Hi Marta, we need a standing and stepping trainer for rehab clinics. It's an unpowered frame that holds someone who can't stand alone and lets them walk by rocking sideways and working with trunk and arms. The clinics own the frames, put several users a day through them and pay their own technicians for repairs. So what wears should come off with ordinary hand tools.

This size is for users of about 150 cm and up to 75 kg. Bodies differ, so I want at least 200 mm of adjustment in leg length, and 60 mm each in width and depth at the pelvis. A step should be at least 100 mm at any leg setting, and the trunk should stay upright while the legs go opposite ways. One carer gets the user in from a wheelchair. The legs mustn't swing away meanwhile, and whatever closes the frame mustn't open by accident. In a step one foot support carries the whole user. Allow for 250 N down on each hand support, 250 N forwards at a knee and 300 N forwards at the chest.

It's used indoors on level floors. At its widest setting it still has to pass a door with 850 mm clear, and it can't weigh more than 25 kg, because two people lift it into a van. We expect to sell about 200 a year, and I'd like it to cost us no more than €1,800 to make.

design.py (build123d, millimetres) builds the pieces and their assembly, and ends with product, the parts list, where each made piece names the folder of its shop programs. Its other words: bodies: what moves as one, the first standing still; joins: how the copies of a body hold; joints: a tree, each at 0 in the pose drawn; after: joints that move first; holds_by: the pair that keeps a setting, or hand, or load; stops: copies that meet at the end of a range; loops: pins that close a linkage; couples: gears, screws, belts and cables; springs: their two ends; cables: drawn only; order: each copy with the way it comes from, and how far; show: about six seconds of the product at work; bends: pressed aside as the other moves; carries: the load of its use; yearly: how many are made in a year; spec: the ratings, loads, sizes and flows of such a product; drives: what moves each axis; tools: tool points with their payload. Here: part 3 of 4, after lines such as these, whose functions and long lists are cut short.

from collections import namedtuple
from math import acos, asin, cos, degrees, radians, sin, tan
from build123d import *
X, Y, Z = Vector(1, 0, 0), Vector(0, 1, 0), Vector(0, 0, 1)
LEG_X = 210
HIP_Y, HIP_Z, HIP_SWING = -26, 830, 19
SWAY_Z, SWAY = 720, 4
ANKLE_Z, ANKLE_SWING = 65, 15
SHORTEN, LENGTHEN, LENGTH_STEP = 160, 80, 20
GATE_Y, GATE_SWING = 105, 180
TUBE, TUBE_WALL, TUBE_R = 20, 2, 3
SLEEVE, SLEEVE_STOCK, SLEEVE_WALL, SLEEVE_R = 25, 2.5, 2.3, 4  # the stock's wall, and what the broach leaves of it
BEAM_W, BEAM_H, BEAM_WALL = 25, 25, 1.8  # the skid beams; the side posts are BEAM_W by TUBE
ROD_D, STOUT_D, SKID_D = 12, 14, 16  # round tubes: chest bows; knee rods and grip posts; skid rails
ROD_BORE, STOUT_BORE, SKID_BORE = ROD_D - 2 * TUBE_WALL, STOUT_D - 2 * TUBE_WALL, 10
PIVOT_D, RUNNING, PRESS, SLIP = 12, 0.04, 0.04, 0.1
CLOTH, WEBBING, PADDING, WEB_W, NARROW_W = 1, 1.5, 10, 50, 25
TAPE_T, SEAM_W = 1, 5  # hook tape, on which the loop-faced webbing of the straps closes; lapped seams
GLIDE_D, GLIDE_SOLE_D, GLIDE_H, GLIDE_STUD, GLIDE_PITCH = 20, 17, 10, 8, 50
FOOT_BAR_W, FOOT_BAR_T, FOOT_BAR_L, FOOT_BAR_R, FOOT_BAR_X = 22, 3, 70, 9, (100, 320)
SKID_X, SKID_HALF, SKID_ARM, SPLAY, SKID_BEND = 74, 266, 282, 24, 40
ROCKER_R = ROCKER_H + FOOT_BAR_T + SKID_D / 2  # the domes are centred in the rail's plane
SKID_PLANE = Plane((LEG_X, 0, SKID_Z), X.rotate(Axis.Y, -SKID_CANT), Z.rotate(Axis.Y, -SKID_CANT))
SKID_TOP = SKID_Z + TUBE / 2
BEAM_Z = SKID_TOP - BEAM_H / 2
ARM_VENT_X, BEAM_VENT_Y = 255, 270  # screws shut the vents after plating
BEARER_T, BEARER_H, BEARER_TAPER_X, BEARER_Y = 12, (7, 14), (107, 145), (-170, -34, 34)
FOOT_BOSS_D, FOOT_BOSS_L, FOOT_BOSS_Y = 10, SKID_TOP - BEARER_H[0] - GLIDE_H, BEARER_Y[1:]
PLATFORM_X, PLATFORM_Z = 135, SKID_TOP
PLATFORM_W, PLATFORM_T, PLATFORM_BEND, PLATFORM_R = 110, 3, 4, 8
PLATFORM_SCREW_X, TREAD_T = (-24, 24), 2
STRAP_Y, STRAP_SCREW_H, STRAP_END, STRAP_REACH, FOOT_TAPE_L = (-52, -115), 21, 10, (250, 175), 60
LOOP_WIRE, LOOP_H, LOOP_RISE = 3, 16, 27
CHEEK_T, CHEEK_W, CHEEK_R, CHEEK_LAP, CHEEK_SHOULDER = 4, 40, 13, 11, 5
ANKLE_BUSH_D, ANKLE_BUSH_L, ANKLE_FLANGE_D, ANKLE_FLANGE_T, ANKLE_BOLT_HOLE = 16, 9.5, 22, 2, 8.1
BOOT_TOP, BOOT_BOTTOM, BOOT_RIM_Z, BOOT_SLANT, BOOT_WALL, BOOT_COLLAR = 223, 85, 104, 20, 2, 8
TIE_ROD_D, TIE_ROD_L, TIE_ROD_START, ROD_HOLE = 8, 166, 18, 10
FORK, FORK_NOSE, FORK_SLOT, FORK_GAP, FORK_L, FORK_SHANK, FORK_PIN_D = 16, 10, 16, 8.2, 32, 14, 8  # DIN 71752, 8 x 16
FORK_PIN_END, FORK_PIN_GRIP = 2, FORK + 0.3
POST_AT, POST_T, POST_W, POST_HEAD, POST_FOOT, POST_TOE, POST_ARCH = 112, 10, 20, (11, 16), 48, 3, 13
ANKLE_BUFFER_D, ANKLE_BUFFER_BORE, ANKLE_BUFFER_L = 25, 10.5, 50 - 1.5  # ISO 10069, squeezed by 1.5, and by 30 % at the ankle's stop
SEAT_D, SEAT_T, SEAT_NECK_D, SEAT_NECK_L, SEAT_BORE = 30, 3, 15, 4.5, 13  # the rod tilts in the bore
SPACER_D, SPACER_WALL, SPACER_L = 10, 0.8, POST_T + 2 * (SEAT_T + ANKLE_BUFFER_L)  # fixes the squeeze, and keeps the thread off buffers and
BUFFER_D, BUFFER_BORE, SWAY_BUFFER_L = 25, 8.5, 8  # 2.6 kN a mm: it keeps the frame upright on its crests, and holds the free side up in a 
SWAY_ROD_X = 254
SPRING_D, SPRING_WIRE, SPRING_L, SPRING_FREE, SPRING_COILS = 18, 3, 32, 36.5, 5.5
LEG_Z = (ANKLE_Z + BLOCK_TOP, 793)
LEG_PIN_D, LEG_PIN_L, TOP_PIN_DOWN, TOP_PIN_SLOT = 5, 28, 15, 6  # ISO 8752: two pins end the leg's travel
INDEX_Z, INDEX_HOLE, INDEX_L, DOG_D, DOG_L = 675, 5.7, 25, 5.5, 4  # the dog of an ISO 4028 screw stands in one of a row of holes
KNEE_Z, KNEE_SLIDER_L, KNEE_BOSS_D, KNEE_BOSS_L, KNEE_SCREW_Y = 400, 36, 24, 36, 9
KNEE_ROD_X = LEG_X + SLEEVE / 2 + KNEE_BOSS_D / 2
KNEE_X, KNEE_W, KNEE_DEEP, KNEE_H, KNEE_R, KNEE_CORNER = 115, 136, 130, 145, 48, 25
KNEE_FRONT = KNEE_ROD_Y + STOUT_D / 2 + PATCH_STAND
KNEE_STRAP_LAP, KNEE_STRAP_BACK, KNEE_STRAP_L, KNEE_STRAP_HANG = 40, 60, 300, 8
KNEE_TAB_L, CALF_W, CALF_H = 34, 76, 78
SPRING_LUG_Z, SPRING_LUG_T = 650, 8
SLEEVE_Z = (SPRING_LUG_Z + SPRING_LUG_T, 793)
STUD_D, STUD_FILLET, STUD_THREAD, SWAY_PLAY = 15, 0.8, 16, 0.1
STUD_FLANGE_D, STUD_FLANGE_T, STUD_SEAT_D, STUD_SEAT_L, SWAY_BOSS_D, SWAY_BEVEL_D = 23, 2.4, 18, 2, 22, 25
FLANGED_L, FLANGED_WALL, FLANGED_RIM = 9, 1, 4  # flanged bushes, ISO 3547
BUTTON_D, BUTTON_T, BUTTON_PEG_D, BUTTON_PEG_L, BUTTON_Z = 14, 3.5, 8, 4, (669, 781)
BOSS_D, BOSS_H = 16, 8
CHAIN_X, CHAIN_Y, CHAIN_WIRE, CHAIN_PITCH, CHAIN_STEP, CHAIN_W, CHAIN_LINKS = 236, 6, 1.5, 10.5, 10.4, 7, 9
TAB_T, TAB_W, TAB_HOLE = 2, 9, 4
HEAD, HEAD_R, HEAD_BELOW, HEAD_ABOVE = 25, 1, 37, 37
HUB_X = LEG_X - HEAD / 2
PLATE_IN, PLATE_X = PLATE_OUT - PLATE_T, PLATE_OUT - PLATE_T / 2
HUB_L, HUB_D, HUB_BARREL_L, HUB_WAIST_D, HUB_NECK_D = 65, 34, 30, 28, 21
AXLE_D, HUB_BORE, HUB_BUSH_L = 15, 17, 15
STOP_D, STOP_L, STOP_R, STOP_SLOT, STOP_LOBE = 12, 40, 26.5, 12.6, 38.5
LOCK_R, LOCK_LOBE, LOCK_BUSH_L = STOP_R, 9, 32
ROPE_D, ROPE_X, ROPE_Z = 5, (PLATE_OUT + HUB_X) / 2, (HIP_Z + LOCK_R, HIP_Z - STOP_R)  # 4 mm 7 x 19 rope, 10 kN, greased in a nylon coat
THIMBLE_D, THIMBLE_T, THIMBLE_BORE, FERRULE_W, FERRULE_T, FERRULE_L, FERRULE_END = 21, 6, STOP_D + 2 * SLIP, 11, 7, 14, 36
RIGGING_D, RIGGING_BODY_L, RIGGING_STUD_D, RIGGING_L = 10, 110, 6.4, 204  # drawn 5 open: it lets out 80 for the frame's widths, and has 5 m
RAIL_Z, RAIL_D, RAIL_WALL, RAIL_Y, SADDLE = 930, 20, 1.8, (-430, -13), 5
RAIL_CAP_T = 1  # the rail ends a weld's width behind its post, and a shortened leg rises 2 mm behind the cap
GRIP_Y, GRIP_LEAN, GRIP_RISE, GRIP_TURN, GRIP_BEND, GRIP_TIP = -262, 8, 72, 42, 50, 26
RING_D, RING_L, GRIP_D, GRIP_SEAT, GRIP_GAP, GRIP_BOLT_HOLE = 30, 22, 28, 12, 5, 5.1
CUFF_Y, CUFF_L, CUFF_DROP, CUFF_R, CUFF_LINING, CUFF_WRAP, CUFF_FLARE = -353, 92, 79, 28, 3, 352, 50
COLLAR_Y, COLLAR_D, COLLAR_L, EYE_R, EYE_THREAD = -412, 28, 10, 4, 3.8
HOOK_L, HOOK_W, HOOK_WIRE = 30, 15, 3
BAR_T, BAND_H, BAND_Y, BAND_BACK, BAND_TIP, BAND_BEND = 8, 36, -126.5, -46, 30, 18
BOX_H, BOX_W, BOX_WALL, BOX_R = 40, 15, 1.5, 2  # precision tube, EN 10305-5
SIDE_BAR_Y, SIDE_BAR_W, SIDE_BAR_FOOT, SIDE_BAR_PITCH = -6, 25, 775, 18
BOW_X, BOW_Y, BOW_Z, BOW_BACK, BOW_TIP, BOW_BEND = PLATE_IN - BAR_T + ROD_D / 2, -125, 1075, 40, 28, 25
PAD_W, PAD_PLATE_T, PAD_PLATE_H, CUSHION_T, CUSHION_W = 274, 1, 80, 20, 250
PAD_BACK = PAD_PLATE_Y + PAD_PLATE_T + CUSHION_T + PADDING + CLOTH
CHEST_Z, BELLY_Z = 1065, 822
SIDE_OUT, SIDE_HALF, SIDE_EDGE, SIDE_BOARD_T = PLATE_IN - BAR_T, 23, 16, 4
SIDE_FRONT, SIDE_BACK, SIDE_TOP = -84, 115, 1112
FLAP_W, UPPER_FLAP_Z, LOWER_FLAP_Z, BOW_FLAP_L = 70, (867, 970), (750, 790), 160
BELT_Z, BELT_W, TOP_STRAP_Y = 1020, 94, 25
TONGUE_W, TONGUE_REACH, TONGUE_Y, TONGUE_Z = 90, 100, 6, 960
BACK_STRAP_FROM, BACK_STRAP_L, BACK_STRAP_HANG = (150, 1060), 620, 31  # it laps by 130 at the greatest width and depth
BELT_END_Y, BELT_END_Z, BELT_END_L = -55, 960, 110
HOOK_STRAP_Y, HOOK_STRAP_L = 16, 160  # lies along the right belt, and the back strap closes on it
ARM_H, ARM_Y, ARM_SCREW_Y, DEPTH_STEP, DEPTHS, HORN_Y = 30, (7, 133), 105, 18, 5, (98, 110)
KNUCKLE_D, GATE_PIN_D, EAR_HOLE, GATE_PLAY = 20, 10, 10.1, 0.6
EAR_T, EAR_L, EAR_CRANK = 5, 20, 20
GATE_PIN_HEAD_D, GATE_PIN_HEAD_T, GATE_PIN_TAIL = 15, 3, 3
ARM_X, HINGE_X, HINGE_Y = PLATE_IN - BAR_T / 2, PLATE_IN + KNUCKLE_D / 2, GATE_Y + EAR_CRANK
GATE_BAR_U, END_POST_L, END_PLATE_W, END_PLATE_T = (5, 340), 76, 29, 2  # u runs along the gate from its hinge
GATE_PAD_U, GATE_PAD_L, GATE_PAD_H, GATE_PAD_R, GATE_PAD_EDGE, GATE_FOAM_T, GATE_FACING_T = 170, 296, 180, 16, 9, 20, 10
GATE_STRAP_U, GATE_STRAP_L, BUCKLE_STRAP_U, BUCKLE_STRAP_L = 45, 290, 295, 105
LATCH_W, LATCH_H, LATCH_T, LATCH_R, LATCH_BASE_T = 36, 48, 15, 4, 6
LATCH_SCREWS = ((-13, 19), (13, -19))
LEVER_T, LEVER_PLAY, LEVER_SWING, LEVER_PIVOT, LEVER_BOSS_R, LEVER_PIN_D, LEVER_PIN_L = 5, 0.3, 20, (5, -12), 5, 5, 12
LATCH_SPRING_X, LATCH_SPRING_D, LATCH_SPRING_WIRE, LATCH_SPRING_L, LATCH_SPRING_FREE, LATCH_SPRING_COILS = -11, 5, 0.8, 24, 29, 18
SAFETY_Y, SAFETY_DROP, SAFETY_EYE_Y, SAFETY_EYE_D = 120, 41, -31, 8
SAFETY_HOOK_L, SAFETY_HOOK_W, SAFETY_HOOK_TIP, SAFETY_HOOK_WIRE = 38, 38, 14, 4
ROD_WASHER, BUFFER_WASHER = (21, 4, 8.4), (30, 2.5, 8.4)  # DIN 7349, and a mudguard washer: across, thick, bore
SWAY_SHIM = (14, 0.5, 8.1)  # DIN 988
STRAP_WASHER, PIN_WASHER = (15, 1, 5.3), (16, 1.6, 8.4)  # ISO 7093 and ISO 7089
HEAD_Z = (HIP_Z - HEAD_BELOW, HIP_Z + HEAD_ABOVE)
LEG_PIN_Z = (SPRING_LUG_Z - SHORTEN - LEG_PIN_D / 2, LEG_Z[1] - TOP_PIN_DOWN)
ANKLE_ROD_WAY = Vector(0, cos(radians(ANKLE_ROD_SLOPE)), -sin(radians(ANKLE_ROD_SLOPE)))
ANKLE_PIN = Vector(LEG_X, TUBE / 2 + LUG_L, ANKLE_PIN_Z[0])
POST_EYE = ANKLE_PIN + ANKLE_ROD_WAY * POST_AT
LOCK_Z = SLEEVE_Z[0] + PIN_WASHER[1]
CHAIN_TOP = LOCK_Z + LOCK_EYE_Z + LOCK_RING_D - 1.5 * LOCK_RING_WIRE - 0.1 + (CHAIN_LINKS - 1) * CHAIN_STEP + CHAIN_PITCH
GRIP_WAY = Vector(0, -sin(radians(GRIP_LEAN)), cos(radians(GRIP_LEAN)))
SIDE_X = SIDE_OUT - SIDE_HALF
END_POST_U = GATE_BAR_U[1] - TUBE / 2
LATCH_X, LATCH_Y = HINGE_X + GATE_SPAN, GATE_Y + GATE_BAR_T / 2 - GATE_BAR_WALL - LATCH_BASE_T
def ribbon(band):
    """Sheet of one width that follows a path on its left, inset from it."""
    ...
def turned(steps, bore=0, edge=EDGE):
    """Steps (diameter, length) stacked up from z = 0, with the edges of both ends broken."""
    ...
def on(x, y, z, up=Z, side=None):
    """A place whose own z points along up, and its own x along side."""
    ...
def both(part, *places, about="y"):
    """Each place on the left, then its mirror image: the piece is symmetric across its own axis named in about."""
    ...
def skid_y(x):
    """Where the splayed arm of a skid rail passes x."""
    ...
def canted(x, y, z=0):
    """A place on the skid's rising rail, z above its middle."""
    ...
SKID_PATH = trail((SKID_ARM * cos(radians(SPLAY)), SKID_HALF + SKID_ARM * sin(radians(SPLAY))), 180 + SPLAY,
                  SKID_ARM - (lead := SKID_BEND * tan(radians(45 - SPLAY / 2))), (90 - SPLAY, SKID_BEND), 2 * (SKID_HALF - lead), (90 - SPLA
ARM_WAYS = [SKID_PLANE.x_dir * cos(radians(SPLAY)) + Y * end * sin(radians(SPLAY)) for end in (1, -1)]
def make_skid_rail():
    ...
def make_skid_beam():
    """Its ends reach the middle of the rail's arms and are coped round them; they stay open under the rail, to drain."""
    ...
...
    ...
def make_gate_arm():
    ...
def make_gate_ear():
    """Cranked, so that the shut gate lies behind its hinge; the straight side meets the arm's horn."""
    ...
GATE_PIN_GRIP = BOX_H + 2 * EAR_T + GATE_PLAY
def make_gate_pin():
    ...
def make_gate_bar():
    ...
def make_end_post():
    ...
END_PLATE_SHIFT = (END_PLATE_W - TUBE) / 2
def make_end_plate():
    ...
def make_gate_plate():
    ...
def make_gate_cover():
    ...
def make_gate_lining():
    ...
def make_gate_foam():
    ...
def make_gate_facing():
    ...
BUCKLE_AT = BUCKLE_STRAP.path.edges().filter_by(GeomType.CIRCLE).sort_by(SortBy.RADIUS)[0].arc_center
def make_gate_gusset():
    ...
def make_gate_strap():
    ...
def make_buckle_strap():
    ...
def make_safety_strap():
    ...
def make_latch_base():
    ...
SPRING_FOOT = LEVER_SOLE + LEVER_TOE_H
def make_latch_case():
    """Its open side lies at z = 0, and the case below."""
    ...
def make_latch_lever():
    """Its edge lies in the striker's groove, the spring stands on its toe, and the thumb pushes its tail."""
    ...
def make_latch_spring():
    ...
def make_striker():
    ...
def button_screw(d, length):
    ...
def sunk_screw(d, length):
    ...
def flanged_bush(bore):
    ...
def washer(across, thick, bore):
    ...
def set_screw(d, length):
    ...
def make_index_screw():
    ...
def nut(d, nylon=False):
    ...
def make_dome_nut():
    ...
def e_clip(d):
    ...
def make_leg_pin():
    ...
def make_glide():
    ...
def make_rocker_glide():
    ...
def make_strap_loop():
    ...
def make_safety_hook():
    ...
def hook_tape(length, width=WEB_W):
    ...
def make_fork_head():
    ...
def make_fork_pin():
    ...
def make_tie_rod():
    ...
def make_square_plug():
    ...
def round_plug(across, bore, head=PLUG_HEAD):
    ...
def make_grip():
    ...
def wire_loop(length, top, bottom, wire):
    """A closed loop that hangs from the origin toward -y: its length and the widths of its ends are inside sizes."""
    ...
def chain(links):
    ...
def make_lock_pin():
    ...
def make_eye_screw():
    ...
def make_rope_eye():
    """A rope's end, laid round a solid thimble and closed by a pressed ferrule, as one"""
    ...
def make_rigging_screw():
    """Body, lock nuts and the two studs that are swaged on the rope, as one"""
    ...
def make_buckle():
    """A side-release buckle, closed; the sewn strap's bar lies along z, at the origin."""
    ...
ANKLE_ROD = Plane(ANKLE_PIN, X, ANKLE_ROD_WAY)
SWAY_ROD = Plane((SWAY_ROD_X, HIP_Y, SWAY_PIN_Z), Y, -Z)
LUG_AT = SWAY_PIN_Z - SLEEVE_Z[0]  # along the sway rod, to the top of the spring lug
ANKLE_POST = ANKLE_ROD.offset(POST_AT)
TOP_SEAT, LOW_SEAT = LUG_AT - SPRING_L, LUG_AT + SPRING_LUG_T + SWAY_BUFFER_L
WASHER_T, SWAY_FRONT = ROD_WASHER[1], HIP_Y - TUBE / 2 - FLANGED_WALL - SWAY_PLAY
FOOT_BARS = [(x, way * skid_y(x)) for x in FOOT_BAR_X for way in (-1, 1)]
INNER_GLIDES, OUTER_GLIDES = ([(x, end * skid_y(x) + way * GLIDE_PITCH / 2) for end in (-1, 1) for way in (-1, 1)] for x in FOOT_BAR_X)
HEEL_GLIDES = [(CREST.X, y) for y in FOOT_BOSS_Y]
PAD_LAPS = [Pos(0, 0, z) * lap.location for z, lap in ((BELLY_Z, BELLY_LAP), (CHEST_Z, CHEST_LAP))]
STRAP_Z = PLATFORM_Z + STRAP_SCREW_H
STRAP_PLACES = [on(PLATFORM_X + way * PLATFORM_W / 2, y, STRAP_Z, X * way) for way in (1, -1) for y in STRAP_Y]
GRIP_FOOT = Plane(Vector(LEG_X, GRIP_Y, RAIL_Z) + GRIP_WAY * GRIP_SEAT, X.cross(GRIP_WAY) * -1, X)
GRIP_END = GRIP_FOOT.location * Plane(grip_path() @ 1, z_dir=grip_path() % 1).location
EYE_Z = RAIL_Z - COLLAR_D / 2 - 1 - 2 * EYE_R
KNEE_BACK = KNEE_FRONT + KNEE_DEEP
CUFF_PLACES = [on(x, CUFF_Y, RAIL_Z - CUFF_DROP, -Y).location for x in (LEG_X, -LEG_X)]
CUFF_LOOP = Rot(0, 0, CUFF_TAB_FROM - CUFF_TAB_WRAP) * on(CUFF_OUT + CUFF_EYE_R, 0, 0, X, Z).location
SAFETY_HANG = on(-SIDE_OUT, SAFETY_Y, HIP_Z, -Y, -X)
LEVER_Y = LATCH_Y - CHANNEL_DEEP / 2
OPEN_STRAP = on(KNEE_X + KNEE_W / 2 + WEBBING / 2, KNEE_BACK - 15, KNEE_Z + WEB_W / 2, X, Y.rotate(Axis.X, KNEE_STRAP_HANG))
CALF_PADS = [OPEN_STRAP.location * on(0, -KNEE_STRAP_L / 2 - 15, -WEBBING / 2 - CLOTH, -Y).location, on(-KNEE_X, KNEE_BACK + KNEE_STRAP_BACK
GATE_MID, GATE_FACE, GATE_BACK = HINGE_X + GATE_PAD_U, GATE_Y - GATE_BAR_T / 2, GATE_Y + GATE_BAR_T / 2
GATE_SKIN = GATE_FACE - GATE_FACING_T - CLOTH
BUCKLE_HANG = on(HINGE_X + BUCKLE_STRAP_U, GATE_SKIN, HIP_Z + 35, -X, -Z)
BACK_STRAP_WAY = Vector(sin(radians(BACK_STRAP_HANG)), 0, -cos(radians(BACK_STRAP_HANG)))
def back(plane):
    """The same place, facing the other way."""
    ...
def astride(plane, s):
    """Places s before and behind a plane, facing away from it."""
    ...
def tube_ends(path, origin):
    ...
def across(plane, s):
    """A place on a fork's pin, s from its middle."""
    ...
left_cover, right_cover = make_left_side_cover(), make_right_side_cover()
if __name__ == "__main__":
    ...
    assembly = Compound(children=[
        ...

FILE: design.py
        on(0, PAD_BACK, CHEST_Z, X).location * make_chest_cover(),  # Chest cover-1
        on(0, PAD_BACK, CHEST_Z, X).location * make_chest_back_foam(),  # Chest back foam-1
        on(0, PAD_BACK, CHEST_Z, X).location * make_chest_front_foam(),  # Chest front foam-1
        on(0, PAD_BACK, BELLY_Z, X).location * make_belly_cover(),  # Belly cover-1
        on(0, PAD_BACK, BELLY_Z, X).location * make_belly_back_foam(),  # Belly back foam-1
        on(0, PAD_BACK, BELLY_Z, X).location * make_belly_front_foam(),  # Belly front foam-1
        *[seam_place(*pad).location * make_pad_seam() for pad in ((BELLY_COVER, BELLY_Z), (CHEST_COVER, CHEST_Z))],  # Pad seam
        *[lap * Pos(0, 0, CLOTH + TAPE_T / 2) * hook_tape(PAD_W, NARROW_W) for lap in PAD_LAPS],  # Pad loop tape
        *[lap * Pos(0, 0, CLOTH + 1.5 * TAPE_T) * hook_tape(PAD_W, NARROW_W) for lap in PAD_LAPS],  # Pad hook tape
        on(SIDE_X, 0, HIP_Z, X).location * left_cover,  # Left side cover-1
        on(SIDE_X, 0, HIP_Z, -X, -Y).location * right_cover,  # Left side lining-1
        on(-SIDE_X, 0, HIP_Z, -X, -Y).location * right_cover,  # Right side cover-1
        on(-SIDE_X, 0, HIP_Z, X).location * left_cover,  # Right side lining-1
        *both(make_side_board(), on(SIDE_X, 0, HIP_Z, X), about="z"),  # Side board
        *both(make_side_facing(), on(SIDE_X + (SIDE_BOARD_T + SIDE_FOAM_T) / 2, 0, HIP_Z, X), about="z"),  # Side facing
        *both(make_side_foam(), on(SIDE_X - (SIDE_BOARD_T + SIDE_FOAM_T) / 2, 0, HIP_Z, X), about="z"),  # Side foam
        *both(make_upper_flap(), on(SIDE_OUT, SIDE_BAR_Y, sum(UPPER_FLAP_Z) / 2), about="z"),  # Upper flap
        *both(make_lower_flap(), on(SIDE_OUT, SIDE_BAR_Y, sum(LOWER_FLAP_Z) / 2), about="z"),  # Lower flap
        *both(make_bow_flap(), on(SIDE_OUT, (SIDE_FRONT + SIDE_BACK) / 2, BOW_Z, -Y), about="z"),  # Bow flap
        *both(make_side_belt(), on(SIDE_OUT, 0, BELT_Z), about="z"),  # Side belt
        *both(make_top_strap(), on(SIDE_OUT, TOP_STRAP_Y, BOW_Z, -Y), about="z"),  # Top strap
        on(PLATE_IN + WEBBING, TONGUE_Y, TONGUE_Z, -Y).location * make_belt_tongue(),  # Belt tongue-1
        Plane((BACK_STRAP_FROM[0], SIDE_BACK + WEBBING, BACK_STRAP_FROM[1]), BACK_STRAP_WAY, BACK_STRAP_WAY.cross(Y)).location * make_back_strap(),  # Back strap-1
        on(-PLATE_IN - 1.5 * WEBBING, BELT_END_Y, BELT_END_Z, X).location * make_belt_end(),  # Belt end-1
        on(-PLATE_IN - WEBBING - TAPE_T / 2, HOOK_STRAP_Y, BELT_Z + (BELT_W - WEB_W) / 2, X).location * hook_tape(HOOK_STRAP_L),  # Hook strap-1
        *both(make_gate_arm(), on(ARM_X, HINGE_Y, HIP_Z, X), about="z"),  # Gate arm
        on(HINGE_X, HINGE_Y, HIP_Z - BOX_H / 2 + GATE_PLAY - 0.05).location * make_gate_knuckle(),  # Gate knuckle-1
        on(-ARM_X, ARM_Y[1], HIP_Z, Y).location * make_striker(),  # Striker-1
        SAFETY_HANG.location * make_safety_strap(),  # Safety strap-1
        SAFETY_HANG.location * on(SAFETY_HOOK_WIRE / 2, SAFETY_DROP, 0, -X, Z).location * make_safety_hook(),  # Safety hook-1
        on(WEBBING - SIDE_OUT, SAFETY_Y, HIP_Z, X).location * washer(*STRAP_WASHER),  # Safety washer-1
        on(WEBBING + STRAP_WASHER[1] - SIDE_OUT, SAFETY_Y, HIP_Z, X).location * button_screw(5, 10),  # Safety screw-1

        *both(make_rope_eye(), *[on(ROPE_X, HIP_Y, z, X) for z in ROPE_Z], about="z"),  # Rope eye
        *[on(0, BAND_Y, z, X).location * make_rigging_screw() for z in ROPE_Z],  # Rigging screw

        on(HINGE_X + GATE_BAR_U[0], GATE_Y, HIP_Z, X).location * make_gate_bar(),  # Gate bar-1
        *[on(HINGE_X, HINGE_Y, HIP_Z + way * (BOX_H + EAR_T) / 2).location * make_gate_ear() for way in (1, -1)],  # Gate ear
        on(HINGE_X, HINGE_Y, HIP_Z + BOX_H / 2 + EAR_T + GATE_PIN_HEAD_T, -Z).location * make_gate_pin(),  # Gate pin-1
        on(HINGE_X, HINGE_Y, HIP_Z + BOX_H / 2 + EAR_T - GATE_PIN_GRIP, -Z, -Y).location * e_clip(8),  # Gate clip-1
        on(HINGE_X + END_POST_U, GATE_FACE - TUBE / 2, HIP_Z - END_POST_L / 2).location * make_end_post(),  # End post-1
        on(HINGE_X + END_POST_U + END_PLATE_SHIFT, GATE_BACK + END_PLATE_T / 2, HIP_Z, -Y).location * make_end_plate(),  # End plate-1
        *[on(HINGE_X + END_POST_U, GATE_FACE - TUBE / 2, HIP_Z + way * END_POST_L / 2, Z * way).location * make_square_plug() for way in (1, -1)],  # Post plug
        on(GATE_MID, GATE_BACK + PAD_PLATE_T / 2, HIP_Z, -Y).location * make_gate_plate(),  # Gate plate-1
        on(GATE_MID, GATE_BACK + PAD_PLATE_T + GATE_FOAM_T / 2, HIP_Z, -Y).location * make_gate_foam(),  # Gate foam-1
        on(GATE_MID, GATE_FACE - GATE_FACING_T / 2, HIP_Z, -Y).location * make_gate_facing(),  # Gate facing-1
        on(GATE_MID, GATE_FACE, HIP_Z, -Y).location * make_gate_cover(),  # Gate cover-1
        on(GATE_MID, GATE_BACK, HIP_Z, Y).location * make_gate_lining(),  # Gate lining-1
        *[on(GATE_MID, GATE_Y, HIP_Z, -Y, X * way).location * make_gate_gusset() for way in (1, -1)],  # Gate gusset
        on(HINGE_X + GATE_STRAP_U, GATE_SKIN, HIP_Z + 15, -X, -Z).location * make_gate_strap(),  # Gate strap-1
        BUCKLE_HANG.location * make_buckle_strap(),  # Buckle strap-1
        BUCKLE_HANG.location * Pos(BUCKLE_AT) * make_buckle(),  # Buckle-1
        on(LATCH_X, LATCH_Y + LATCH_BASE_T / 2, HIP_Z, -Y).location * make_latch_base(),  # Latch base-1
        on(HINGE_X + END_POST_U, GATE_BACK + END_PLATE_T, HIP_Z, Y).location * button_screw(6, 10),  # Gate screw-1
        on(LATCH_X, LATCH_Y, HIP_Z, Y, -X).location * make_latch_case(),  # Latch case-1
        on(LATCH_X, LEVER_Y, HIP_Z, -Y).location * make_latch_lever(),  # Latch lever-1
        on(LATCH_X + LEVER_PIVOT[0], LATCH_Y - LEVER_PLAY - LEVER_PIN_L, HIP_Z + LEVER_PIVOT[1], Y).location * turned([(LEVER_PIN_D, LEVER_PIN_L)]),  # Latch pin-1
        on(LATCH_X + LATCH_SPRING_X, LEVER_Y, HIP_Z + SPRING_FOOT).location * make_latch_spring(),  # Latch spring-1
        *[on(LATCH_X + x, LATCH_Y - LATCH_T, HIP_Z + z, -Y).location * button_screw(4, 20) for x, z in LATCH_SCREWS],  # Latch screw

        *both(make_hub(), on(HUB_X, HIP_Y, HIP_Z, X)),  # Hub
        *both(turned([(HUB_BORE + PRESS, HUB_BUSH_L)], AXLE_D, 0.2), *[on(x, HIP_Y, HIP_Z, X) for x in (HUB_X + 1, HUB_X + HUB_L - HUB_BUSH_L - 1)]),  # Hub bush
        *both(make_hip_head(), on(LEG_X, HIP_Y, HIP_Z)),  # Hip head
        *both(turned([(STOP_D, STOP_L)], edge=1), on(HUB_X + HEAD, HIP_Y, HIP_Z - STOP_R, -X)),  # Stop dowel
        *both(make_lock_bush(), on(HUB_X + HEAD, HIP_Y, HIP_Z + LOCK_R, -X)),  # Lock bush
        *both(make_side_post(), on(LEG_X, HIP_Y, SPRING_LUG_Z), about="x"),  # Side post
        *both(make_sway_boss(), on(LEG_X, HIP_Y + TUBE / 2, SWAY_Z, -Y)),  # Sway boss
        *both(flanged_bush(STUD_D), *[on(LEG_X, HIP_Y + way * (TUBE / 2 + FLANGED_WALL), SWAY_Z, Y * -way) for way in (1, -1)]),  # Sway bush
        *both(make_slide_button(), *[on(LEG_X, HIP_Y + TUBE / 2 + BUTTON_T, z, -Y) for z in BUTTON_Z]),  # Slide button
        *both(make_rail_post(), on(LEG_X, HIP_Y, HEAD_Z[1])),  # Rail post
        *both(make_handrail(), on(LEG_X, RAIL_Y[0], RAIL_Z, Y)),  # Handrail
        *both(round_plug(RAIL_D, RAIL_D - 2 * RAIL_WALL), on(LEG_X, RAIL_Y[0], RAIL_Z, -Y)),  # Rail plug
        *both(round_plug(RAIL_D, RAIL_D - 2 * RAIL_WALL, RAIL_CAP_T), on(LEG_X, RAIL_Y[1], RAIL_Z, Y)),  # Rail cap
        on(LEG_X, GRIP_Y + RING_L / 2, RAIL_Z, -Y).location * make_grip_ring(),  # Grip ring-1
        on(-LEG_X, GRIP_Y + RING_L / 2, RAIL_Z, -Y).location * make_grip_ring(),  # Grip ring-2
        *[on(x - RING_D / 2, GRIP_Y, RAIL_Z, -X).location * button_screw(5, 30) for x in (LEG_X, -LEG_X)],  # Grip screw
        *both(make_grip_post(), GRIP_FOOT, about="z"),  # Grip post
        *both(make_grip(), GRIP_FOOT, about="z"),  # Grip
        *both(round_plug(STOUT_D, STOUT_BORE), Plane(GRIP_END), *tube_ends(KNEE_ROD_PATH, (KNEE_ROD_X, 0, KNEE_Z))),  # Stout plug
        *both(make_cuff_hanger(), on(LEG_X, CUFF_Y, RAIL_Z - CUFF_DROP, -Y), about="z"),  # Cuff hanger
        *both(make_cuff_cover(), on(LEG_X, CUFF_Y, RAIL_Z - CUFF_DROP, -Y), about="z"),  # Cuff cover
        *both(make_cuff_lining(), on(LEG_X, CUFF_Y, RAIL_Z - CUFF_DROP, -Y), about="z"),  # Cuff lining
        *[place * make_cuff_strap() for place in CUFF_PLACES],  # Cuff strap
        *[place * ribbon(CUFF_TAPE) for place in CUFF_PLACES],  # Cuff tape
        *[place * make_cuff_tab() for place in CUFF_PLACES],  # Cuff tab
        *[place * CUFF_LOOP * make_strap_loop() for place in CUFF_PLACES],  # Cuff loop
        on(-LEG_X, COLLAR_Y - COLLAR_L / 2, RAIL_Z, Y, -Z).location * make_tip_collar(),  # Tip collar-1
        on(-LEG_X, COLLAR_Y, RAIL_Z + RAIL_D / 2 + 4).location * set_screw(4, 4),  # Collar screw-1
        on(-LEG_X, COLLAR_Y, RAIL_Z - COLLAR_D / 2, -Z).location * make_eye_screw(),  # Eye screw-1
        on(-LEG_X, COLLAR_Y, EYE_Z + 1, X).location * chain(2),  # Hook chain-1
        on(-LEG_X, COLLAR_Y, EYE_Z + 1.1 - CHAIN_STEP - CHAIN_PITCH, X).location * wire_loop(HOOK_L - 2 * HOOK_WIRE, 5, HOOK_W - 2 * HOOK_WIRE, HOOK_WIRE),  # Snap hook-1

        *both(make_leg_sleeve(), on(LEG_X, 0, SLEEVE_Z[0]), about="x"),  # Leg sleeve
        *both(make_spring_lug(), on(LEG_X, 0, SPRING_LUG_Z + SPRING_LUG_T / 2), about="z"),  # Spring lug
        *both(make_sway_stud(), on(LEG_X, STUD_SEAT_L - SLEEVE / 2, SWAY_Z, -Y)),  # Sway stud
        *both(washer(*SWAY_SHIM), on(LEG_X, SWAY_FRONT, SWAY_Z, Y)),  # Sway shim
        *both(washer(*ROD_WASHER), on(LEG_X, SWAY_FRONT, SWAY_Z, -Y)),  # Sway washer
        *both(button_screw(8, 18), on(LEG_X, SWAY_FRONT - WASHER_T, SWAY_Z, -Y)),  # Sway screw
        *both(make_screw_boss(), *[on(LEG_X, SLEEVE / 2, z, Y) for z in (KNEE_Z, INDEX_Z)]),  # Screw boss
        *both(make_index_screw(), on(LEG_X, TUBE / 2 - DOG_L + INDEX_L, INDEX_Z, Y)),  # Index screw
        *both(nut(8), on(LEG_X, SLEEVE / 2 + BOSS_H, INDEX_Z, Y)),  # Index nut
        *both(make_chain_tab(), on(CHAIN_X, CHAIN_Y, CHAIN_TOP + TAB_HOLE / 2 - 0.35, -Y), about="z"),  # Chain tab
        *both(chain(CHAIN_LINKS), on(CHAIN_X, CHAIN_Y, CHAIN_TOP, X), about="z"),  # Keeper chain
        *both(make_lock_pin(), on(CHAIN_X, CHAIN_Y, LOCK_Z)),  # Lock pin
        *both(washer(*PIN_WASHER), on(CHAIN_X, CHAIN_Y, SLEEVE_Z[0])),  # Pin washer

        *both(make_rod_lug(), Plane(SWAY_ROD.origin, -Z, Y), about="z"),  # Rod lug
        *both(make_fork_head(), ANKLE_ROD, SWAY_ROD),  # Fork head
        *both(make_fork_pin(), *[across(fork, FORK / 2 + FORK_PIN_END) for fork in (ANKLE_ROD, SWAY_ROD)]),  # Fork pin
        *both(e_clip(6), *[across(fork, FORK / 2 - FORK_PIN_GRIP) for fork in (ANKLE_ROD, SWAY_ROD)]),  # Fork clip
        *both(make_tie_rod(), *[back(fork.offset(TIE_ROD_START)) for fork in (ANKLE_ROD, SWAY_ROD)]),  # Tie rod
        *both(nut(TIE_ROD_D), ANKLE_ROD.offset(FORK_L), SWAY_ROD.offset(FORK_L)),  # Lock nut
        *both(nut(TIE_ROD_D, True), *astride(ANKLE_POST, SPACER_L / 2 + BUFFER_WASHER[1]), back(SWAY_ROD.offset(TOP_SEAT - WASHER_T)), SWAY_ROD.offset(LOW_SEAT + BUFFER_WASHER[1])),  # Rod nut
        *both(washer(*ROD_WASHER), back(SWAY_ROD.offset(TOP_SEAT))),  # Rod washer
        *both(washer(*BUFFER_WASHER), *astride(ANKLE_POST, SPACER_L / 2), SWAY_ROD.offset(LOW_SEAT)),  # Buffer washer
        *both(make_buffer_spacer(), ANKLE_POST.offset(-SPACER_L / 2)),  # Buffer spacer
        *both(turned([(ANKLE_BUFFER_D, ANKLE_BUFFER_L)], ANKLE_BUFFER_BORE, 1), *astride(ANKLE_POST, POST_T / 2 + SEAT_T)),  # Ankle buffer
        *both(make_buffer_seat(), *map(back, astride(ANKLE_POST, POST_T / 2 + SEAT_T))),  # Buffer seat
        *both(turned([(BUFFER_D, SWAY_BUFFER_L)], BUFFER_BORE, 1), back(SWAY_ROD.offset(LOW_SEAT))),  # Sway buffer
        *both(make_sway_spring(), back(SWAY_ROD.offset(LUG_AT))),  # Sway spring

        *both(make_leg_tube(), on(LEG_X, 0, LEG_Z[0]), about="x"),  # Leg tube
        *both(make_square_plug(), on(LEG_X, 0, LEG_Z[1])),  # Leg plug
        *both(make_leg_pin(), *[on(LEG_X, LEG_PIN_L - TUBE / 2, z, Y) for z in LEG_PIN_Z], about="x"),  # Leg pin
        *both(make_ankle_block(), on(LEG_X, 0, ANKLE_Z, X), about="z"),  # Ankle block
        *both(make_ankle_bush(), *[on(LEG_X + way * (TUBE / 2 + ANKLE_FLANGE_T), 0, ANKLE_Z, X * -way) for way in (1, -1)]),  # Ankle bush
        *both(make_boot(), on(LEG_X, 0, BOOT_TOP), about="x"),  # Boot
        *both(make_knee_slider(), on(LEG_X, 0, KNEE_Z - KNEE_SLIDER_L / 2), about="x"),  # Knee slider
        *both(set_screw(8, 12), on(LEG_X, TUBE / 2 + 12, KNEE_Z, Y)),  # Clamp screw
        *both(make_knee_boss(), on(KNEE_ROD_X, -KNEE_BOSS_L / 2, KNEE_Z, Y)),  # Knee boss
        *both(set_screw(6, 6), on(KNEE_ROD_X + STOUT_D / 2 + 6, -KNEE_SCREW_Y, KNEE_Z, X)),  # Knee screw
        *both(button_screw(5, 35), on(KNEE_ROD_X, KNEE_SCREW_Y, KNEE_Z + KNEE_BOSS_D / 2)),  # Knee bolt

        *both(nut(5, True), on(KNEE_ROD_X, KNEE_SCREW_Y, KNEE_Z - KNEE_BOSS_D / 2, -Z)),  # Knee nut
        *both(make_knee_rod(), on(KNEE_ROD_X, 0, KNEE_Z), about="z"),  # Knee rod
        *both(make_knee_cover(), on(KNEE_X, KNEE_FRONT, KNEE_Z), about="x"),  # Knee cover
        *both(make_knee_foam(), on(KNEE_X, KNEE_FRONT, KNEE_Z), about="x"),  # Knee foam
        *both(make_knee_patch(), on(KNEE_X, KNEE_FRONT, KNEE_Z, X), about="z"),  # Knee patch
        *both(make_knee_tab(), *[on(KNEE_X + way * (KNEE_W + CLOTH) / 2, KNEE_BACK - KNEE_STRAP_LAP - KNEE_TAB_L / 2 - 5, KNEE_Z, X) for way in (1, -1)]),  # Knee tab
        *both(hook_tape(KNEE_STRAP_LAP), on(KNEE_X - (KNEE_W + TAPE_T) / 2, KNEE_BACK - KNEE_STRAP_LAP / 2, KNEE_Z, X)),  # Knee tape
        OPEN_STRAP.location * Pos(0, -KNEE_STRAP_L / 2) * make_open_knee_strap(),  # Open knee strap-1
        on(-KNEE_X, KNEE_BACK, KNEE_Z).location * make_closed_knee_strap(),  # Closed knee strap-1
        *[place * make_calf_sleeve() for place in CALF_PADS],  # Calf sleeve
        *[place * on(0, -PADDING / 2, 0, Y).location * make_calf_foam() for place in CALF_PADS],  # Calf foam

        *both(make_skid_rail(), canted(SKID_X, 0)),  # Skid rail
        *both(round_plug(SKID_D, SKID_BORE), *[Plane(SKID_PLANE.location * end.location) for end in tube_ends(SKID_PATH, (SKID_X - LEG_X, 0, 0))]),  # Rod plug
        *both(make_skid_beam(), on(LEG_X, 0, BEAM_Z, Y), about="z"),  # Skid beam
        *both(button_screw(4, 5), *[canted(ARM_VENT_X, way * skid_y(ARM_VENT_X), SKID_D / 2) for way in (1, -1)], *[on(LEG_X, way * BEAM_VENT_Y, SKID_TOP) for way in (1, -1)]),  # Vent screw
        *both(make_foot_bar(), *[canted(x, y, -(SKID_D + FOOT_BAR_T) / 2) for x, y in FOOT_BARS]),  # Foot bar
        *both(make_rocker_glide(), *[canted(x, y, -ROCKER_R) for x, y in INNER_GLIDES], about="x"),  # Rocker glide
        *both(make_glide(), *[canted(x, y, -SKID_D / 2 - FOOT_BAR_T - GLIDE_H) for x, y in OUTER_GLIDES], *[on(x, y, 0) for x, y in HEEL_GLIDES], about="x"),  # Glide
        *both(make_dome_nut(), *[canted(x, y, -SKID_D / 2) for x, y in INNER_GLIDES + OUTER_GLIDES], about="x"),  # Glide nut
        *both(make_foot_boss(), *[on(x, y, GLIDE_H + FOOT_BOSS_L, -Z) for x, y in HEEL_GLIDES]),  # Foot boss
        *both(make_bearer(), *[on(PLATFORM_X, y, SKID_TOP, -Y) for y in BEARER_Y], about="z"),  # Bearer
        *both(make_ankle_cheek(), *[on(LEG_X + way * (BEAM_W + CHEEK_T) / 2, 0, ANKLE_Z, X) for way in (1, -1)], about="z"),  # Ankle cheek
        *both(make_ankle_sleeve(), on(LEG_X - BEAM_W / 2, 0, ANKLE_Z, X)),  # Ankle sleeve
        *both(button_screw(8, 45), on(LEG_X - BEAM_W / 2 - CHEEK_T, 0, ANKLE_Z, -X)),  # Ankle bolt
        *both(nut(8, True), on(LEG_X + BEAM_W / 2 + CHEEK_T, 0, ANKLE_Z, X)),  # Ankle nut
        *both(make_buffer_post(), on(*POST_EYE, X), about="z"),  # Buffer post
        *both(make_platform(), on(PLATFORM_X, 0, PLATFORM_Z), about="x"),  # Platform
        *both(sunk_screw(4, 8), *[on(PLATFORM_X + x, y, PLATFORM_Z + PLATFORM_T) for x, y in PLATFORM_SCREWS]),  # Platform screw
        *both(make_tread(), on(PLATFORM_X, sum(TREAD_Y) / 2, PLATFORM_Z + PLATFORM_T + TREAD_T / 2), about="x"),  # Tread
        *both(make_ankle_strap(), on(PLATFORM_X + PLATFORM_W / 2, STRAP_Y[0], STRAP_Z, -Y), about="z"),  # Ankle strap
        *both(make_toe_strap(), on(PLATFORM_X + PLATFORM_W / 2, STRAP_Y[1], STRAP_Z, -Y), about="z"),  # Toe strap
        *both(hook_tape(FOOT_TAPE_L), *[on(PLATFORM_X + PLATFORM_W / 2 + reach - FOOT_TAPE_L / 2, y, STRAP_FLOOR + WEBBING + TAPE_T / 2) for y, reach in zip(STRAP_Y, STRAP_REACH)]),  # Foot tape
        *both(make_loop_tab(), *[on(PLATFORM_X - PLATFORM_W / 2, y, STRAP_Z, -Y) for y in STRAP_Y], about="z"),  # Loop tab
        *both(make_strap_loop(), *[on(PLATFORM_X - PLATFORM_W / 2 + LOOP_WIRE / 2, y, STRAP_Z + LOOP_RISE, X) for y in STRAP_Y], about="z"),  # Strap loop
        *both(button_screw(5, 12), *[back(place.offset(-PLATFORM_T)) for place in STRAP_PLACES]),  # Strap screw
        *both(washer(*STRAP_WASHER), *[place.offset(WEBBING) for place in STRAP_PLACES]),  # Strap washer
        *both(nut(5, True), *[place.offset(WEBBING + STRAP_WASHER[1]) for place in STRAP_PLACES]),  # Strap nut
    ])


# ======== Product

STEEL, STRONG = "mild steel S235", "structural steel S355"
BLUE, BLACK, DARK = "#4f9bd0 plastic", "#141414 plastic", "blackened steel"


def made(material, finish, *names, **more):
    return {name: {"folder": name.lower().replace(" ", "_"), "material": material, "finish": finish, **more} for name in names}


def standard(designation, *names, finish="zinc steel", **more):
    return {name: {"bought": designation, "finish": finish, **more} for name in names}


def unit(designation, material, finish, grams, *names, **more):
    return standard(designation, *names, material=material, finish=finish, grams=grams, **more)


def thread(male, d, pitch, start, end):
    return [{"male": male, "d": d, "pitch": pitch, "from": [0, 0, start], "to": [0, 0, end]}]


def one(name, side, k=0):
    """The k-th copy of a piece on a side: 1 is the left, 2 the right."""
    return f"{name}-{2 * k + side}"


def some(name, side, *ks):
    return [one(name, side, k) for k in ks]


def each(side, *names):
    return [one(name, side) for name in names]


def put(copies, way, travel):
    return {"put": [copies] if isinstance(copies, str) else list(copies), "from": way, "travel": travel}


def wrap(copy, how="wound"):  # cloth is laid round what it covers and closed there
    return {"put": [copy], "in_place": how}


def group(name, first, *steps):
    return {"group": name, "steps": [{"put": [first] if isinstance(first, str) else first}, *steps]}


ROPES, ROPE_TRAVEL = ("upper rope", "lower rope"), radians(STOP_R)  # mm for a degree of the hip


def side_of(s):
    """Bodies, joins, joints, stops, loops, springs, bumpers, ropes and steps of one side."""
    side, sign = ("left", 1) if s == 1 else ("right", -1)
    out, pad = X * sign, side.capitalize() + " side"

    def c(name, k=0):
        return one(name, s, k)

    def here(x, y, z):
        return [sign * x, y, z]

    def fork(k, *more):
        return [*[c(name, k) for name in ("Fork head", "Fork pin", "Fork clip", "Lock nut", "Tie rod")], *some("Rod nut", s, 2 * k, 2 * k + 1), *more]

    lever, sleeve, leg, skid, sway_rod, ankle_rod, *eyes = (f"{side} {name}" for name in ("arm lever", "sleeve", "leg", "skid", "sway rod", "ankle rod", "upper eye", "lower eye"))
    hip, sway, length, ankle = (f"{side} {name}" for name in ("hip", "sway", "leg length", "ankle"))
    knee_strap = "Open knee strap-1" if s == 1 else "Closed knee strap-1"
    tip = ["Tip collar-1", "Collar screw-1", "Eye screw-1", "Hook chain-1", "Snap hook-1"] if s == 2 else []
    bodies = {
        lever: [*each(s, "Hub", "Hip head", "Stop dowel", "Lock bush", "Side post", "Sway boss", "Rod lug", "Rail post", "Handrail", "Rail plug", "Rail cap", "Grip ring", "Grip screw", "Grip post", "Grip", "Stout plug",
                      "Cuff hanger", "Cuff cover", "Cuff lining", "Cuff strap", "Cuff tape", "Cuff tab", "Cuff loop"),
                *[copy for name in ("Hub bush", "Sway bush", "Slide button") for copy in some(name, s, 0, 1)], *some("Thrust washer", s, 1, 2), *tip],
        **{name: [c("Rope eye", k)] for k, name in enumerate(eyes)},
        sleeve: [*each(s, "Leg sleeve", "Spring lug", "Sway stud", "Sway shim", "Sway washer", "Sway screw", "Index screw", "Index nut", "Chain tab", "Keeper chain", "Lock pin", "Pin washer"), c("Screw boss", 1)],
        leg: [*each(s, "Leg tube", "Leg plug", "Ankle block", "Boot", "Knee slider", "Knee boss", "Screw boss", "Clamp screw", "Knee screw", "Knee bolt", "Knee nut", "Knee rod",
                    "Knee cover", "Knee foam", "Knee patch", "Knee tape", "Calf sleeve", "Calf foam"),
              *[copy for name in ("Ankle bush", "Leg pin", "Knee tab") for copy in some(name, s, 0, 1)], *some("Stout plug", s, 1, 2), knee_strap],
        skid: [*each(s, "Skid rail", "Skid beam", "Ankle sleeve", "Ankle bolt", "Ankle nut", "Buffer post", "Platform", "Tread", "Ankle strap", "Toe strap"),
               *[copy for name, n in {"Rod plug": 2, "Vent screw": 4, "Foot bar": 4, "Rocker glide": 4, "Glide": 6, "Glide nut": 8, "Bearer": 3, "Foot boss": 2, "Ankle cheek": 2, "Buffer seat": 2, "Platform screw": 6,
                                      "Foot tape": 2, "Loop tab": 2, "Strap loop": 2, "Strap screw": 4, "Strap washer": 4, "Strap nut": 4}.items() for copy in some(name, s, *range(n))]],
        ankle_rod: fork(0, c("Buffer spacer"), *some("Buffer washer", s, 0, 1), *some("Ankle buffer", s, 0, 1)),
        sway_rod: fork(1, *each(s, "Sway buffer", "Sway spring", "Rod washer"), c("Buffer washer", 2)),
    }
    joined = {
        "weld": [  # TIG, before plating; the hip axle is plug-welded from the inside; it and the sway stud are preheated
            *[(c("Skid rail"), other) for other in (c("Skid beam"), *some("Foot bar", s, 0, 1, 2, 3), *some("Bearer", s, 0, 1, 2))],
            *[(c("Skid beam"), other) for other in (*some("Bearer", s, 0, 1, 2), *some("Ankle cheek", s, 0, 1), c("Buffer post"))],
            *[(c("Bearer", k + 1), c("Foot boss", k)) for k in (0, 1)], each(s, "Knee slider", "Knee boss"), each(s, "Knee slider", "Screw boss"),
            *[(c("Leg sleeve"), other) for other in (*each(s, "Spring lug", "Sway stud", "Chain tab"), c("Screw boss", 1))],
            *[(c("Hip head"), other) for other in each(s, "Hub", "Side post", "Rail post")], each(s, "Side post", "Sway boss"), each(s, "Rail post", "Handrail"), each(s, "Hub", "Rod lug"), each(s, "Grip ring", "Grip post"),
            *[(c("Guide seat", k), other) for k in (0, 1) for other in (c("Hip band"), c("Rope guide", k))],
            each(s, "Hip plate", "Hip axle"), each(s, "Side bar", "Chest bow"), (c("Gate arm"), "Gate knuckle-1" if s == 1 else "Striker-1")],
        "solder": [each(s, "Leg tube", "Ankle block")],  # silver-brazed by torch, before plating
        "press": [*[(c(seat), c(piece, k)) for seat, piece in (("Hub", "Hub bush"), ("Sway boss", "Sway bush"), ("Side post", "Slide button"), ("Ankle block", "Ankle bush"), ("Buffer post", "Buffer seat"), ("Skid rail", "Rod plug"), ("Leg tube", "Leg pin")) for k in (0, 1)],
                  *[(c(seat), c("Stout plug", k)) for k, seat in enumerate(("Grip post", "Knee rod", "Knee rod"))],
                  each(s, "Hip head", "Stop dowel"), each(s, "Hip head", "Lock bush"), each(s, "Handrail", "Rail plug"), each(s, "Handrail", "Rail cap"),
                  each(s, "Leg tube", "Leg plug"), each(s, "Leg tube", "Boot"), each(s, "Grip post", "Grip"),
                  each(s, "Knee rod", "Knee patch"), each(s, "Handrail", "Cuff hanger")],  # these two are cloth tunnels, sewn tight and pushed on
        # The treads, and the chest and belly cushions on their plates, are held by double-sided tape, which peels off
        "glue": [each(s, "Platform", "Tread"), each(s, "Knee cover", "Knee foam"), each(s, "Calf sleeve", "Calf foam"), each(s, "Side board", "Side facing"), each(s, "Side board", "Side foam")],
        # Belts and flaps are sewn shut round their bars. The closed knee strap lies on its hook tape; the calf pad slides on its strap
        "sew": [*[(c("Knee cover"), other) for other in (c("Knee patch"), c("Knee tape"), *some("Knee tab", s, 0, 1), knee_strap)], (knee_strap, c("Calf sleeve")),
                (c("Ankle strap"), c("Foot tape", 0)), (c("Toe strap"), c("Foot tape", 1)),
                *[(c("Cuff cover"), other) for other in each(s, "Cuff lining", "Cuff hanger", "Cuff strap", "Cuff tab")], each(s, "Cuff strap", "Cuff tape"),
                *[(f"{pad} cover-1", other) for other in (f"{pad} lining-1", *each(s, "Upper flap", "Lower flap", "Bow flap", "Top strap"))], (f"{pad} lining-1", c("Side belt")),
                *[(c("Side belt"), other) for other in (("Belt tongue-1", "Back strap-1") if s == 1 else ("Belt end-1", "Hook strap-1"))]],
        "tie": [*[(c("Loop tab", k), c("Strap loop", k)) for k in (0, 1)], each(s, "Cuff tab", "Cuff loop")],  # folded round the loop and stitched
        "linked": [each(s, "Chain tab", "Keeper chain"), each(s, "Keeper chain", "Lock pin"), *zip(tip[2:], tip[3:])],
    }
    # The user's legs and arms move the hips. For getting in, the lock pins hold them.
    # The user's weight moves sway and ankle, and spring and buffers centre them
    # The knee's height and depth, and the frame's width, depth and height, are set by screws and aren't listed as joints
    joints = [
        {"name": hip, "type": "hinge", "on": "trunk", "moves": lever, "at": here(LEG_X, HIP_Y, HIP_Z), "axis": X, "range": [-HIP_SWING, HIP_SWING], "holds_by": "hand"},
        *[{"name": name, "type": "hinge", "on": lever, "moves": name, "at": here(ROPE_X, HIP_Y, z), "axis": X} for name, z in zip(eyes, ROPE_Z)],
        {"name": sway, "type": "hinge", "on": lever, "moves": sleeve, "at": here(LEG_X, HIP_Y, SWAY_Z), "axis": Y, "range": [-SWAY, SWAY], "holds_by": "load"},
        {"name": length, "type": "slide", "on": sleeve, "moves": leg, "at": here(LEG_X, 0, SLEEVE_Z[0]), "axis": Z, "range": [-LENGTHEN, SHORTEN], "holds_by": each(s, "Index screw", "Leg tube")},
        {"name": ankle, "type": "hinge", "on": leg, "moves": skid, "at": here(LEG_X, 0, ANKLE_Z), "axis": X, "range": [-ANKLE_SWING, ANKLE_SWING], "holds_by": "load"},
        {"name": sway_rod, "type": "hinge", "on": lever, "moves": sway_rod, "at": here(*SWAY_ROD.origin), "axis": Y},
        {"name": ankle_rod, "type": "hinge", "on": leg, "moves": ankle_rod, "at": here(*ANKLE_PIN), "axis": X},
    ]
    stops = [{"joint": joint, "at": end, "between": pair}
             for joint, ends, pair in ((hip, (-HIP_SWING, HIP_SWING), each(s, "Stop dowel", "Hip plate")), (sway, (-SWAY, SWAY), each(s, "Spring lug", "Side post")),
                                       (ankle, (-ANKLE_SWING, ANKLE_SWING), each(s, "Ankle block", "Skid beam")),
                                       (length, (SHORTEN,), each(s, "Leg pin", "Spring lug")), (length, (-LENGTHEN,), [c("Leg pin", 1), c("Leg sleeve")])) for end in ends]
    loops = [{"between": [sway_rod, sleeve], "type": "slot", "at": here(SWAY_ROD_X, HIP_Y, SPRING_LUG_Z + SPRING_LUG_T / 2), "axis": Y, "along": Z},
             {"between": [ankle_rod, skid], "type": "slot", "at": here(*POST_EYE), "axis": X, "along": ANKLE_ROD_WAY}]
    springs = [{"copy": c("Sway spring"), "from": [sleeve, here(SWAY_ROD_X, HIP_Y, SLEEVE_Z[0])], "to": [sway_rod, here(SWAY_ROD_X, HIP_Y, SLEEVE_Z[0] + SPRING_L)]},
               *[{"copy": c("Ankle buffer", k), "from": [skid, here(*seat.origin)], "to": [ankle_rod, here(*seat.offset(ANKLE_BUFFER_L).origin)]} for k, seat in enumerate(astride(ANKLE_POST, POST_T / 2 + SEAT_T))]]
    bumpers = [each(s, "Sway buffer", "Spring lug"), *[[c("Ankle buffer", k), c("Buffer seat", k)] for k in (0, 1)]]
    lead, turn, _ = GUIDE_PATH.order_edges()
    guide = [(edge @ share + Vector(ROPE_X, BAND_Y), edge % share) for edge, share in ((lead, 0), (turn, 0), (turn, 0.5), (turn, 1))]
    ropes = [{"d": ROPE_D, "finish": "stainless steel",
              "through": [[lever, here(ROPE_X, HIP_Y - THIMBLE_BORE / 2, z), -Y], [name, here(ROPE_X, HIP_Y - FERRULE_END, z), -Y],
                          *[["trunk", here(at.X, at.Y, z), here(*way)] for at, way in guide], [rope, here(RIGGING_L / 2, BAND_Y, z), -out]]}
             for name, rope, z in zip(eyes, ROPES, ROPE_Z)]
    rod_way, rail_up = ANKLE_ROD_WAY, Vector(here(*SKID_PLANE.z_dir))
    welding = [
        group(f"{side} hip band", c("Hip band"), *[put(c(name, k), way, 20) for name in ("Guide seat", "Rope guide") for k, way in enumerate((Z, -Z))]),
        group(f"{side} hip plate", c("Hip plate"), put(c("Hip axle"), out, 20)),
        group(f"{side} gate arm", c("Gate arm"), put("Gate knuckle-1", X, 30) if s == 1 else put("Striker-1", Y, 30)),
        group(f"{side} side frame", c("Side bar"), put(c("Chest bow"), Z, 30)),
    ]
    steps = [
        group(f"{side} grip", c("Grip ring"), put(c("Grip post"), GRIP_WAY, 20), {"put": [c("Grip")], "along": c("Grip post")}, put(c("Stout plug"), Plane(GRIP_END).z_dir, 20)),
        group(f"{side} arm cuff", c("Cuff lining"), wrap(c("Cuff cover")), put(c("Cuff hanger"), Z, 40),
              group(f"{side} cuff loop", c("Cuff loop"), wrap(c("Cuff tab"))), put(f"@{side} cuff loop", X, 20), wrap(c("Cuff strap"), "threaded"), put(c("Cuff tape"), Y, 80)),
        group(f"{side} sleeve", c("Leg sleeve"), put(c("Spring lug"), -Z, 20), put(c("Sway stud"), -Y, 30), put(c("Screw boss", 1), Y, 20), put(c("Chain tab"), out, 20)),
        group(lever, c("Hip head"), put(c("Hub"), out, 40), put(c("Side post"), -Z, 20), put(c("Rail post"), Z, 20), put(c("Handrail"), Z, 30), put(c("Rod lug"), -Z, 20),
              put(c("Sway boss"), -Y, 30), put(c("Hub bush", 0), -out, 30), put(c("Hub bush", 1), out, 30), put(c("Stop dowel"), -out, 45), put(c("Lock bush"), -out, 40),
              put(c("Sway bush", 0), Y, 20), put(c("Sway bush", 1), -Y, 20), put(some("Slide button", s, 0, 1), Y, 20),
              put(f"@{side} sleeve", Y, 60), put(c("Sway shim"), -Y, 20), put(c("Sway washer"), -Y, 20), put(c("Sway screw"), -Y, 30),
              put(c("Fork head", 1), -Z, 20), put(c("Fork pin", 1), Y, 25), put(c("Fork clip", 1), Z, 20), put(c("Lock nut", 1), -Z, 20),
              put(c("Sway spring"), Z, 40), put(c("Rod washer"), Z, 20), put(c("Rod nut", 2), Z, 20), put(c("Tie rod", 1), -Z, 170),
              put(c("Sway buffer"), -Z, 40), put(c("Buffer washer", 2), -Z, 30), put(c("Rod nut", 3), -Z, 30),
              put(c("Pin washer"), Z, 20), put(c("Lock pin"), Z, 60), wrap(c("Keeper chain"), "opened"),
              put(f"@{side} grip", -Y, 200), put(c("Grip screw"), -X, 35), put(f"@{side} arm cuff", -Y, 140),
              *([put(tip[0], -Y, 40), put(tip[1], Z, 20), put(tip[2], -Z, 20), wrap(tip[3], "opened"), wrap(tip[4], "opened")] if tip else []),
              put(c("Rail plug"), -Y, 20), put(c("Rail cap"), Y, 20), put(some("Rope eye", s, 0, 1), -out, 20)),
        put(c("Support ring"), out, 90), put(c("Thrust washer", 0), out, 90), put(c("Thrust cage", 0), out, 90), put(c("Thrust washer", 1), out, 90), put(f"@{lever}", out, 100),
        put(c("Thrust washer", 2), out, 20), put(c("Thrust cage", 1), out, 20), put(c("Thrust washer", 3), out, 20), put(c("Hub cap"), out, 20), put(c("Cap screw"), out, 30),
        group(f"{side} leg tube", c("Leg tube"), put(c("Ankle block"), -Z, 60), put(c("Ankle bush", 0), out, 20), put(c("Ankle bush", 1), -out, 20), put(c("Ankle sleeve"), out, 40)),
        group(f"{side} knee clamp", c("Knee slider"), put(c("Knee boss"), out, 20), put(c("Screw boss"), Y, 20)),
        group(f"{side} calf pad", c("Calf foam"), wrap(c("Calf sleeve"))),
        group(f"{side} knee cuff", c("Knee foam"), wrap(c("Knee cover")), put(c("Knee patch"), -Y, 20), put(c("Knee tab", 0), out, 20), put(c("Knee tab", 1), -out, 20), put(c("Knee tape"), -out, 20),
              *([put(knee_strap, out, 20), put(f"@{side} calf pad", -Z, 100)] if s == 1 else [put(knee_strap, Y, 60), put(f"@{side} calf pad", Z, 150)])),
        group(f"{side} knee support", c("Knee rod"), put(f"@{side} knee cuff", -out, 220), put(c("Stout plug", 1), Y, 20), put(c("Stout plug", 2), -out, 20)),
        group(leg, c("Skid rail"), put(c("Skid beam"), here(*SKID_PLANE.x_dir), 130), put(some("Foot bar", s, 0, 1, 2, 3), -Z, 20), put(some("Bearer", s, 0, 1, 2), Z, 20), put(some("Ankle cheek", s, 0, 1), Z, 30), put(c("Buffer post"), Z, 20),
              put(some("Foot boss", s, 0, 1), -Z, 20), put(some("Glide", s, 4, 5), -Z, 20), *[put(some(name, s, *range(4)), -rail_up, 20) for name in ("Rocker glide", "Glide")],
              put(some("Glide nut", s, *range(8)), rail_up, 20), put(some("Vent screw", s, 0, 1), rail_up, 20), put(some("Vent screw", s, 2, 3), Z, 20),
              *[put(c("Rod plug", k), here(*way), 20) for k, way in enumerate(ARM_WAYS)],
              put(c("Buffer seat", 0), -rod_way, 20), put(c("Buffer seat", 1), rod_way, 20), put(c("Buffer spacer"), -rod_way, 80), put(c("Tie rod"), -rod_way, 160),
              *[put(c(name), -rod_way, 100) for name in ("Ankle buffer", "Buffer washer", "Rod nut", "Lock nut", "Fork head")],
              *[put(c(name, 1), rod_way, travel) for name, travel in (("Ankle buffer", 66), ("Buffer washer", 20), ("Rod nut", 20))],
              {"put": [f"@{side} leg tube"], "path": [[0, 0, 3], [0, -40, 0], [0, 0, 80]]}, put(c("Ankle bolt"), -out, 50), put(c("Ankle nut"), out, 20),
              put(c("Fork pin"), out, 25), put(c("Fork clip"), -rod_way, 7),
              put(c("Platform"), Z, 80), put(some("Platform screw", s, *range(6)), Z, 20), put(c("Tread"), Z, 70),
              put(each(s, "Ankle strap", "Toe strap"), Z, 60), put(some("Foot tape", s, 0, 1), Z, 20),
              *[step for k in (0, 1) for step in (group(f"{side} loop {k + 1}", c("Strap loop", k), wrap(c("Loop tab", k))), put(f"@{side} loop {k + 1}", Z, 40))],
              *[put(some(name, s, *ks), way * turn, 15) for ks, way in (((0, 1), out), ((2, 3), -out)) for name, turn in (("Strap screw", -1), ("Strap washer", 1), ("Strap nut", 1))],
              put(c("Boot"), Z, 720), put(f"@{side} knee clamp", Z, 440), put(c("Clamp screw"), Y, 20), put(c("Leg pin"), Y, 30), put(c("Leg plug"), Z, 20),
              put(f"@{side} knee support", -Y, 200), put(c("Knee bolt"), Z, 40), put(c("Knee nut"), -Z, 20), put(c("Knee screw"), out, 20)),
        put(f"@{leg}", -Z, 200), put(c("Leg pin", 1), Y, 30), put(c("Index screw"), Y, 30), put(c("Index nut"), Y, 20),
        group(f"{side} side pad", c("Side board"), put(c("Side facing"), out, 20), put(c("Side foam"), -out, 20), put(f"{pad} cover-1", out, 30), put(f"{pad} lining-1", -out, 30)),
        put(f"@{side} side pad", -out, 60), *[wrap(copy) for copy in each(s, "Side belt", "Upper flap", "Lower flap", "Bow flap", "Top strap")],
    ]
    joins = [[a, b, how] for how, pairs in joined.items() for a, b in pairs]
    return {"bodies": bodies, "joins": joins, "joints": joints, "stops": stops, "loops": loops, "springs": springs, "bends": bumpers, "ropes": ropes, "welding": welding, "steps": steps}


LEFT, RIGHT = side_of(1), side_of(2)
GATE_PIECES = ["Gate bar", "End post", "End plate", "Gate pin", "Gate clip", "Gate plate", "Gate foam", "Gate facing", "Gate cover", "Gate lining", "Gate strap", "Buckle strap", "Buckle",
               "Latch base", "Gate screw", "Latch case", "Latch pin", "Latch spring"]
SPRING_AXIS = (LATCH_X + LATCH_SPRING_X, LEVER_Y)


def step(hips, sway):
    """Both skids stay level while the legs stand at this angle: the ropes move the right hip."""
    return {"move": {"left hip": hips, "left ankle": -hips, "right ankle": hips, "left sway": sway, "right sway": sway}, "seconds": 0.9}


product = {
    "name": "Dynamic parapodium, standing and stepping trainer",
    "yearly": 200,
    "pieces": {
        **made(STEEL, "chrome", "Foot boss", "Buffer post", "Rod lug", "Chain tab", "Screw boss", "Gate knuckle", "End plate", "Bow sleeve", "Hub cap", "Guide seat", "Rope guide"),
        **made(STRONG, "chrome", "Skid rail", "Skid beam", "Foot bar", "Bearer", "Ankle cheek", "Ankle block", "Leg tube", "Knee rod", "Leg sleeve", "Spring lug", "Hub", "Hip head", "Side post", "Sway boss", "Handrail",
               "Hip plate", "Hip band", "Band sleeve", "Side bar", "Chest bow", "Rail post", "Gate arm", "Gate bar", "Gate ear", "End post", "Latch base", "Striker"),
        **made("alloy steel 42CrMo4", "chrome", "Hip axle", "Sway stud"),
        **made("steel DC01", "chrome", "Pad plate", "Gate plate"),
        **made(STEEL, "black paint", "Knee slider", "Knee boss", "Grip ring", "Tip collar"),
        **made(STRONG, "black paint", "Grip post"),
        **made(STRONG, DARK, "Latch lever"),
        **made("alloy steel 42CrMo4", DARK, "Lock bush"),
        **made("aluminium 5052-H32", "black paint", "Platform"),
        **made("stainless steel 304", "stainless steel", "Ankle sleeve", "Gate pin", "Buffer spacer", "Support ring"),
        **made("spring steel", "zinc steel", "Sway spring", "Latch spring"),
        **made("phosphor bronze", "bronze", "Ankle bush"),
        **made("acetal (POM)", "black plastic", "Slide button", "Buffer seat"),
        **made("aluminium 6061-T6", "black paint", "Latch case"),
        **made("plywood", "plywood", "Side board"),
        **made("rubber EPDM", "black rubber", "Boot", "Tread"),
        **made("leather", BLUE, "Chest cover", "Belly cover", "Pad seam", "Knee cover", "Knee tab", "Calf sleeve", "Left side cover", "Right side cover", "Upper flap", "Lower flap", "Bow flap", "Gate cover"),  # polyurethane leatherette
        **made("leather", BLACK, "Gate lining", "Gate gusset", "Knee patch"),  # polyurethane leatherette
        "Left side lining": {"folder": "right_side_cover", "material": "leather", "finish": BLACK},  # polyurethane leatherette
        "Right side lining": {"folder": "left_side_cover", "material": "leather", "finish": BLACK},  # polyurethane leatherette
        **made("foam", BLUE, "Chest back foam", "Chest front foam", "Belly back foam", "Belly front foam", "Knee foam", inside=BLACK),  # faced with blue and black cloth, which isn't drawn
        **made("foam", BLACK, "Cushion", "Side foam", "Side facing", "Gate foam", "Gate facing", "Calf foam"),
        **made("fabric", BLUE, "Cuff hanger", "Cuff cover", "Cuff strap", "Cuff tab"),
        **made("felt", "#d8d4d0 plastic", "Cuff lining"),
        **made("fabric", BLACK, "Ankle strap", "Toe strap", "Loop tab", "Open knee strap", "Closed knee strap", "Side belt", "Top strap", "Belt tongue", "Back strap", "Belt end", "Gate strap", "Buckle strap", "Safety strap"),
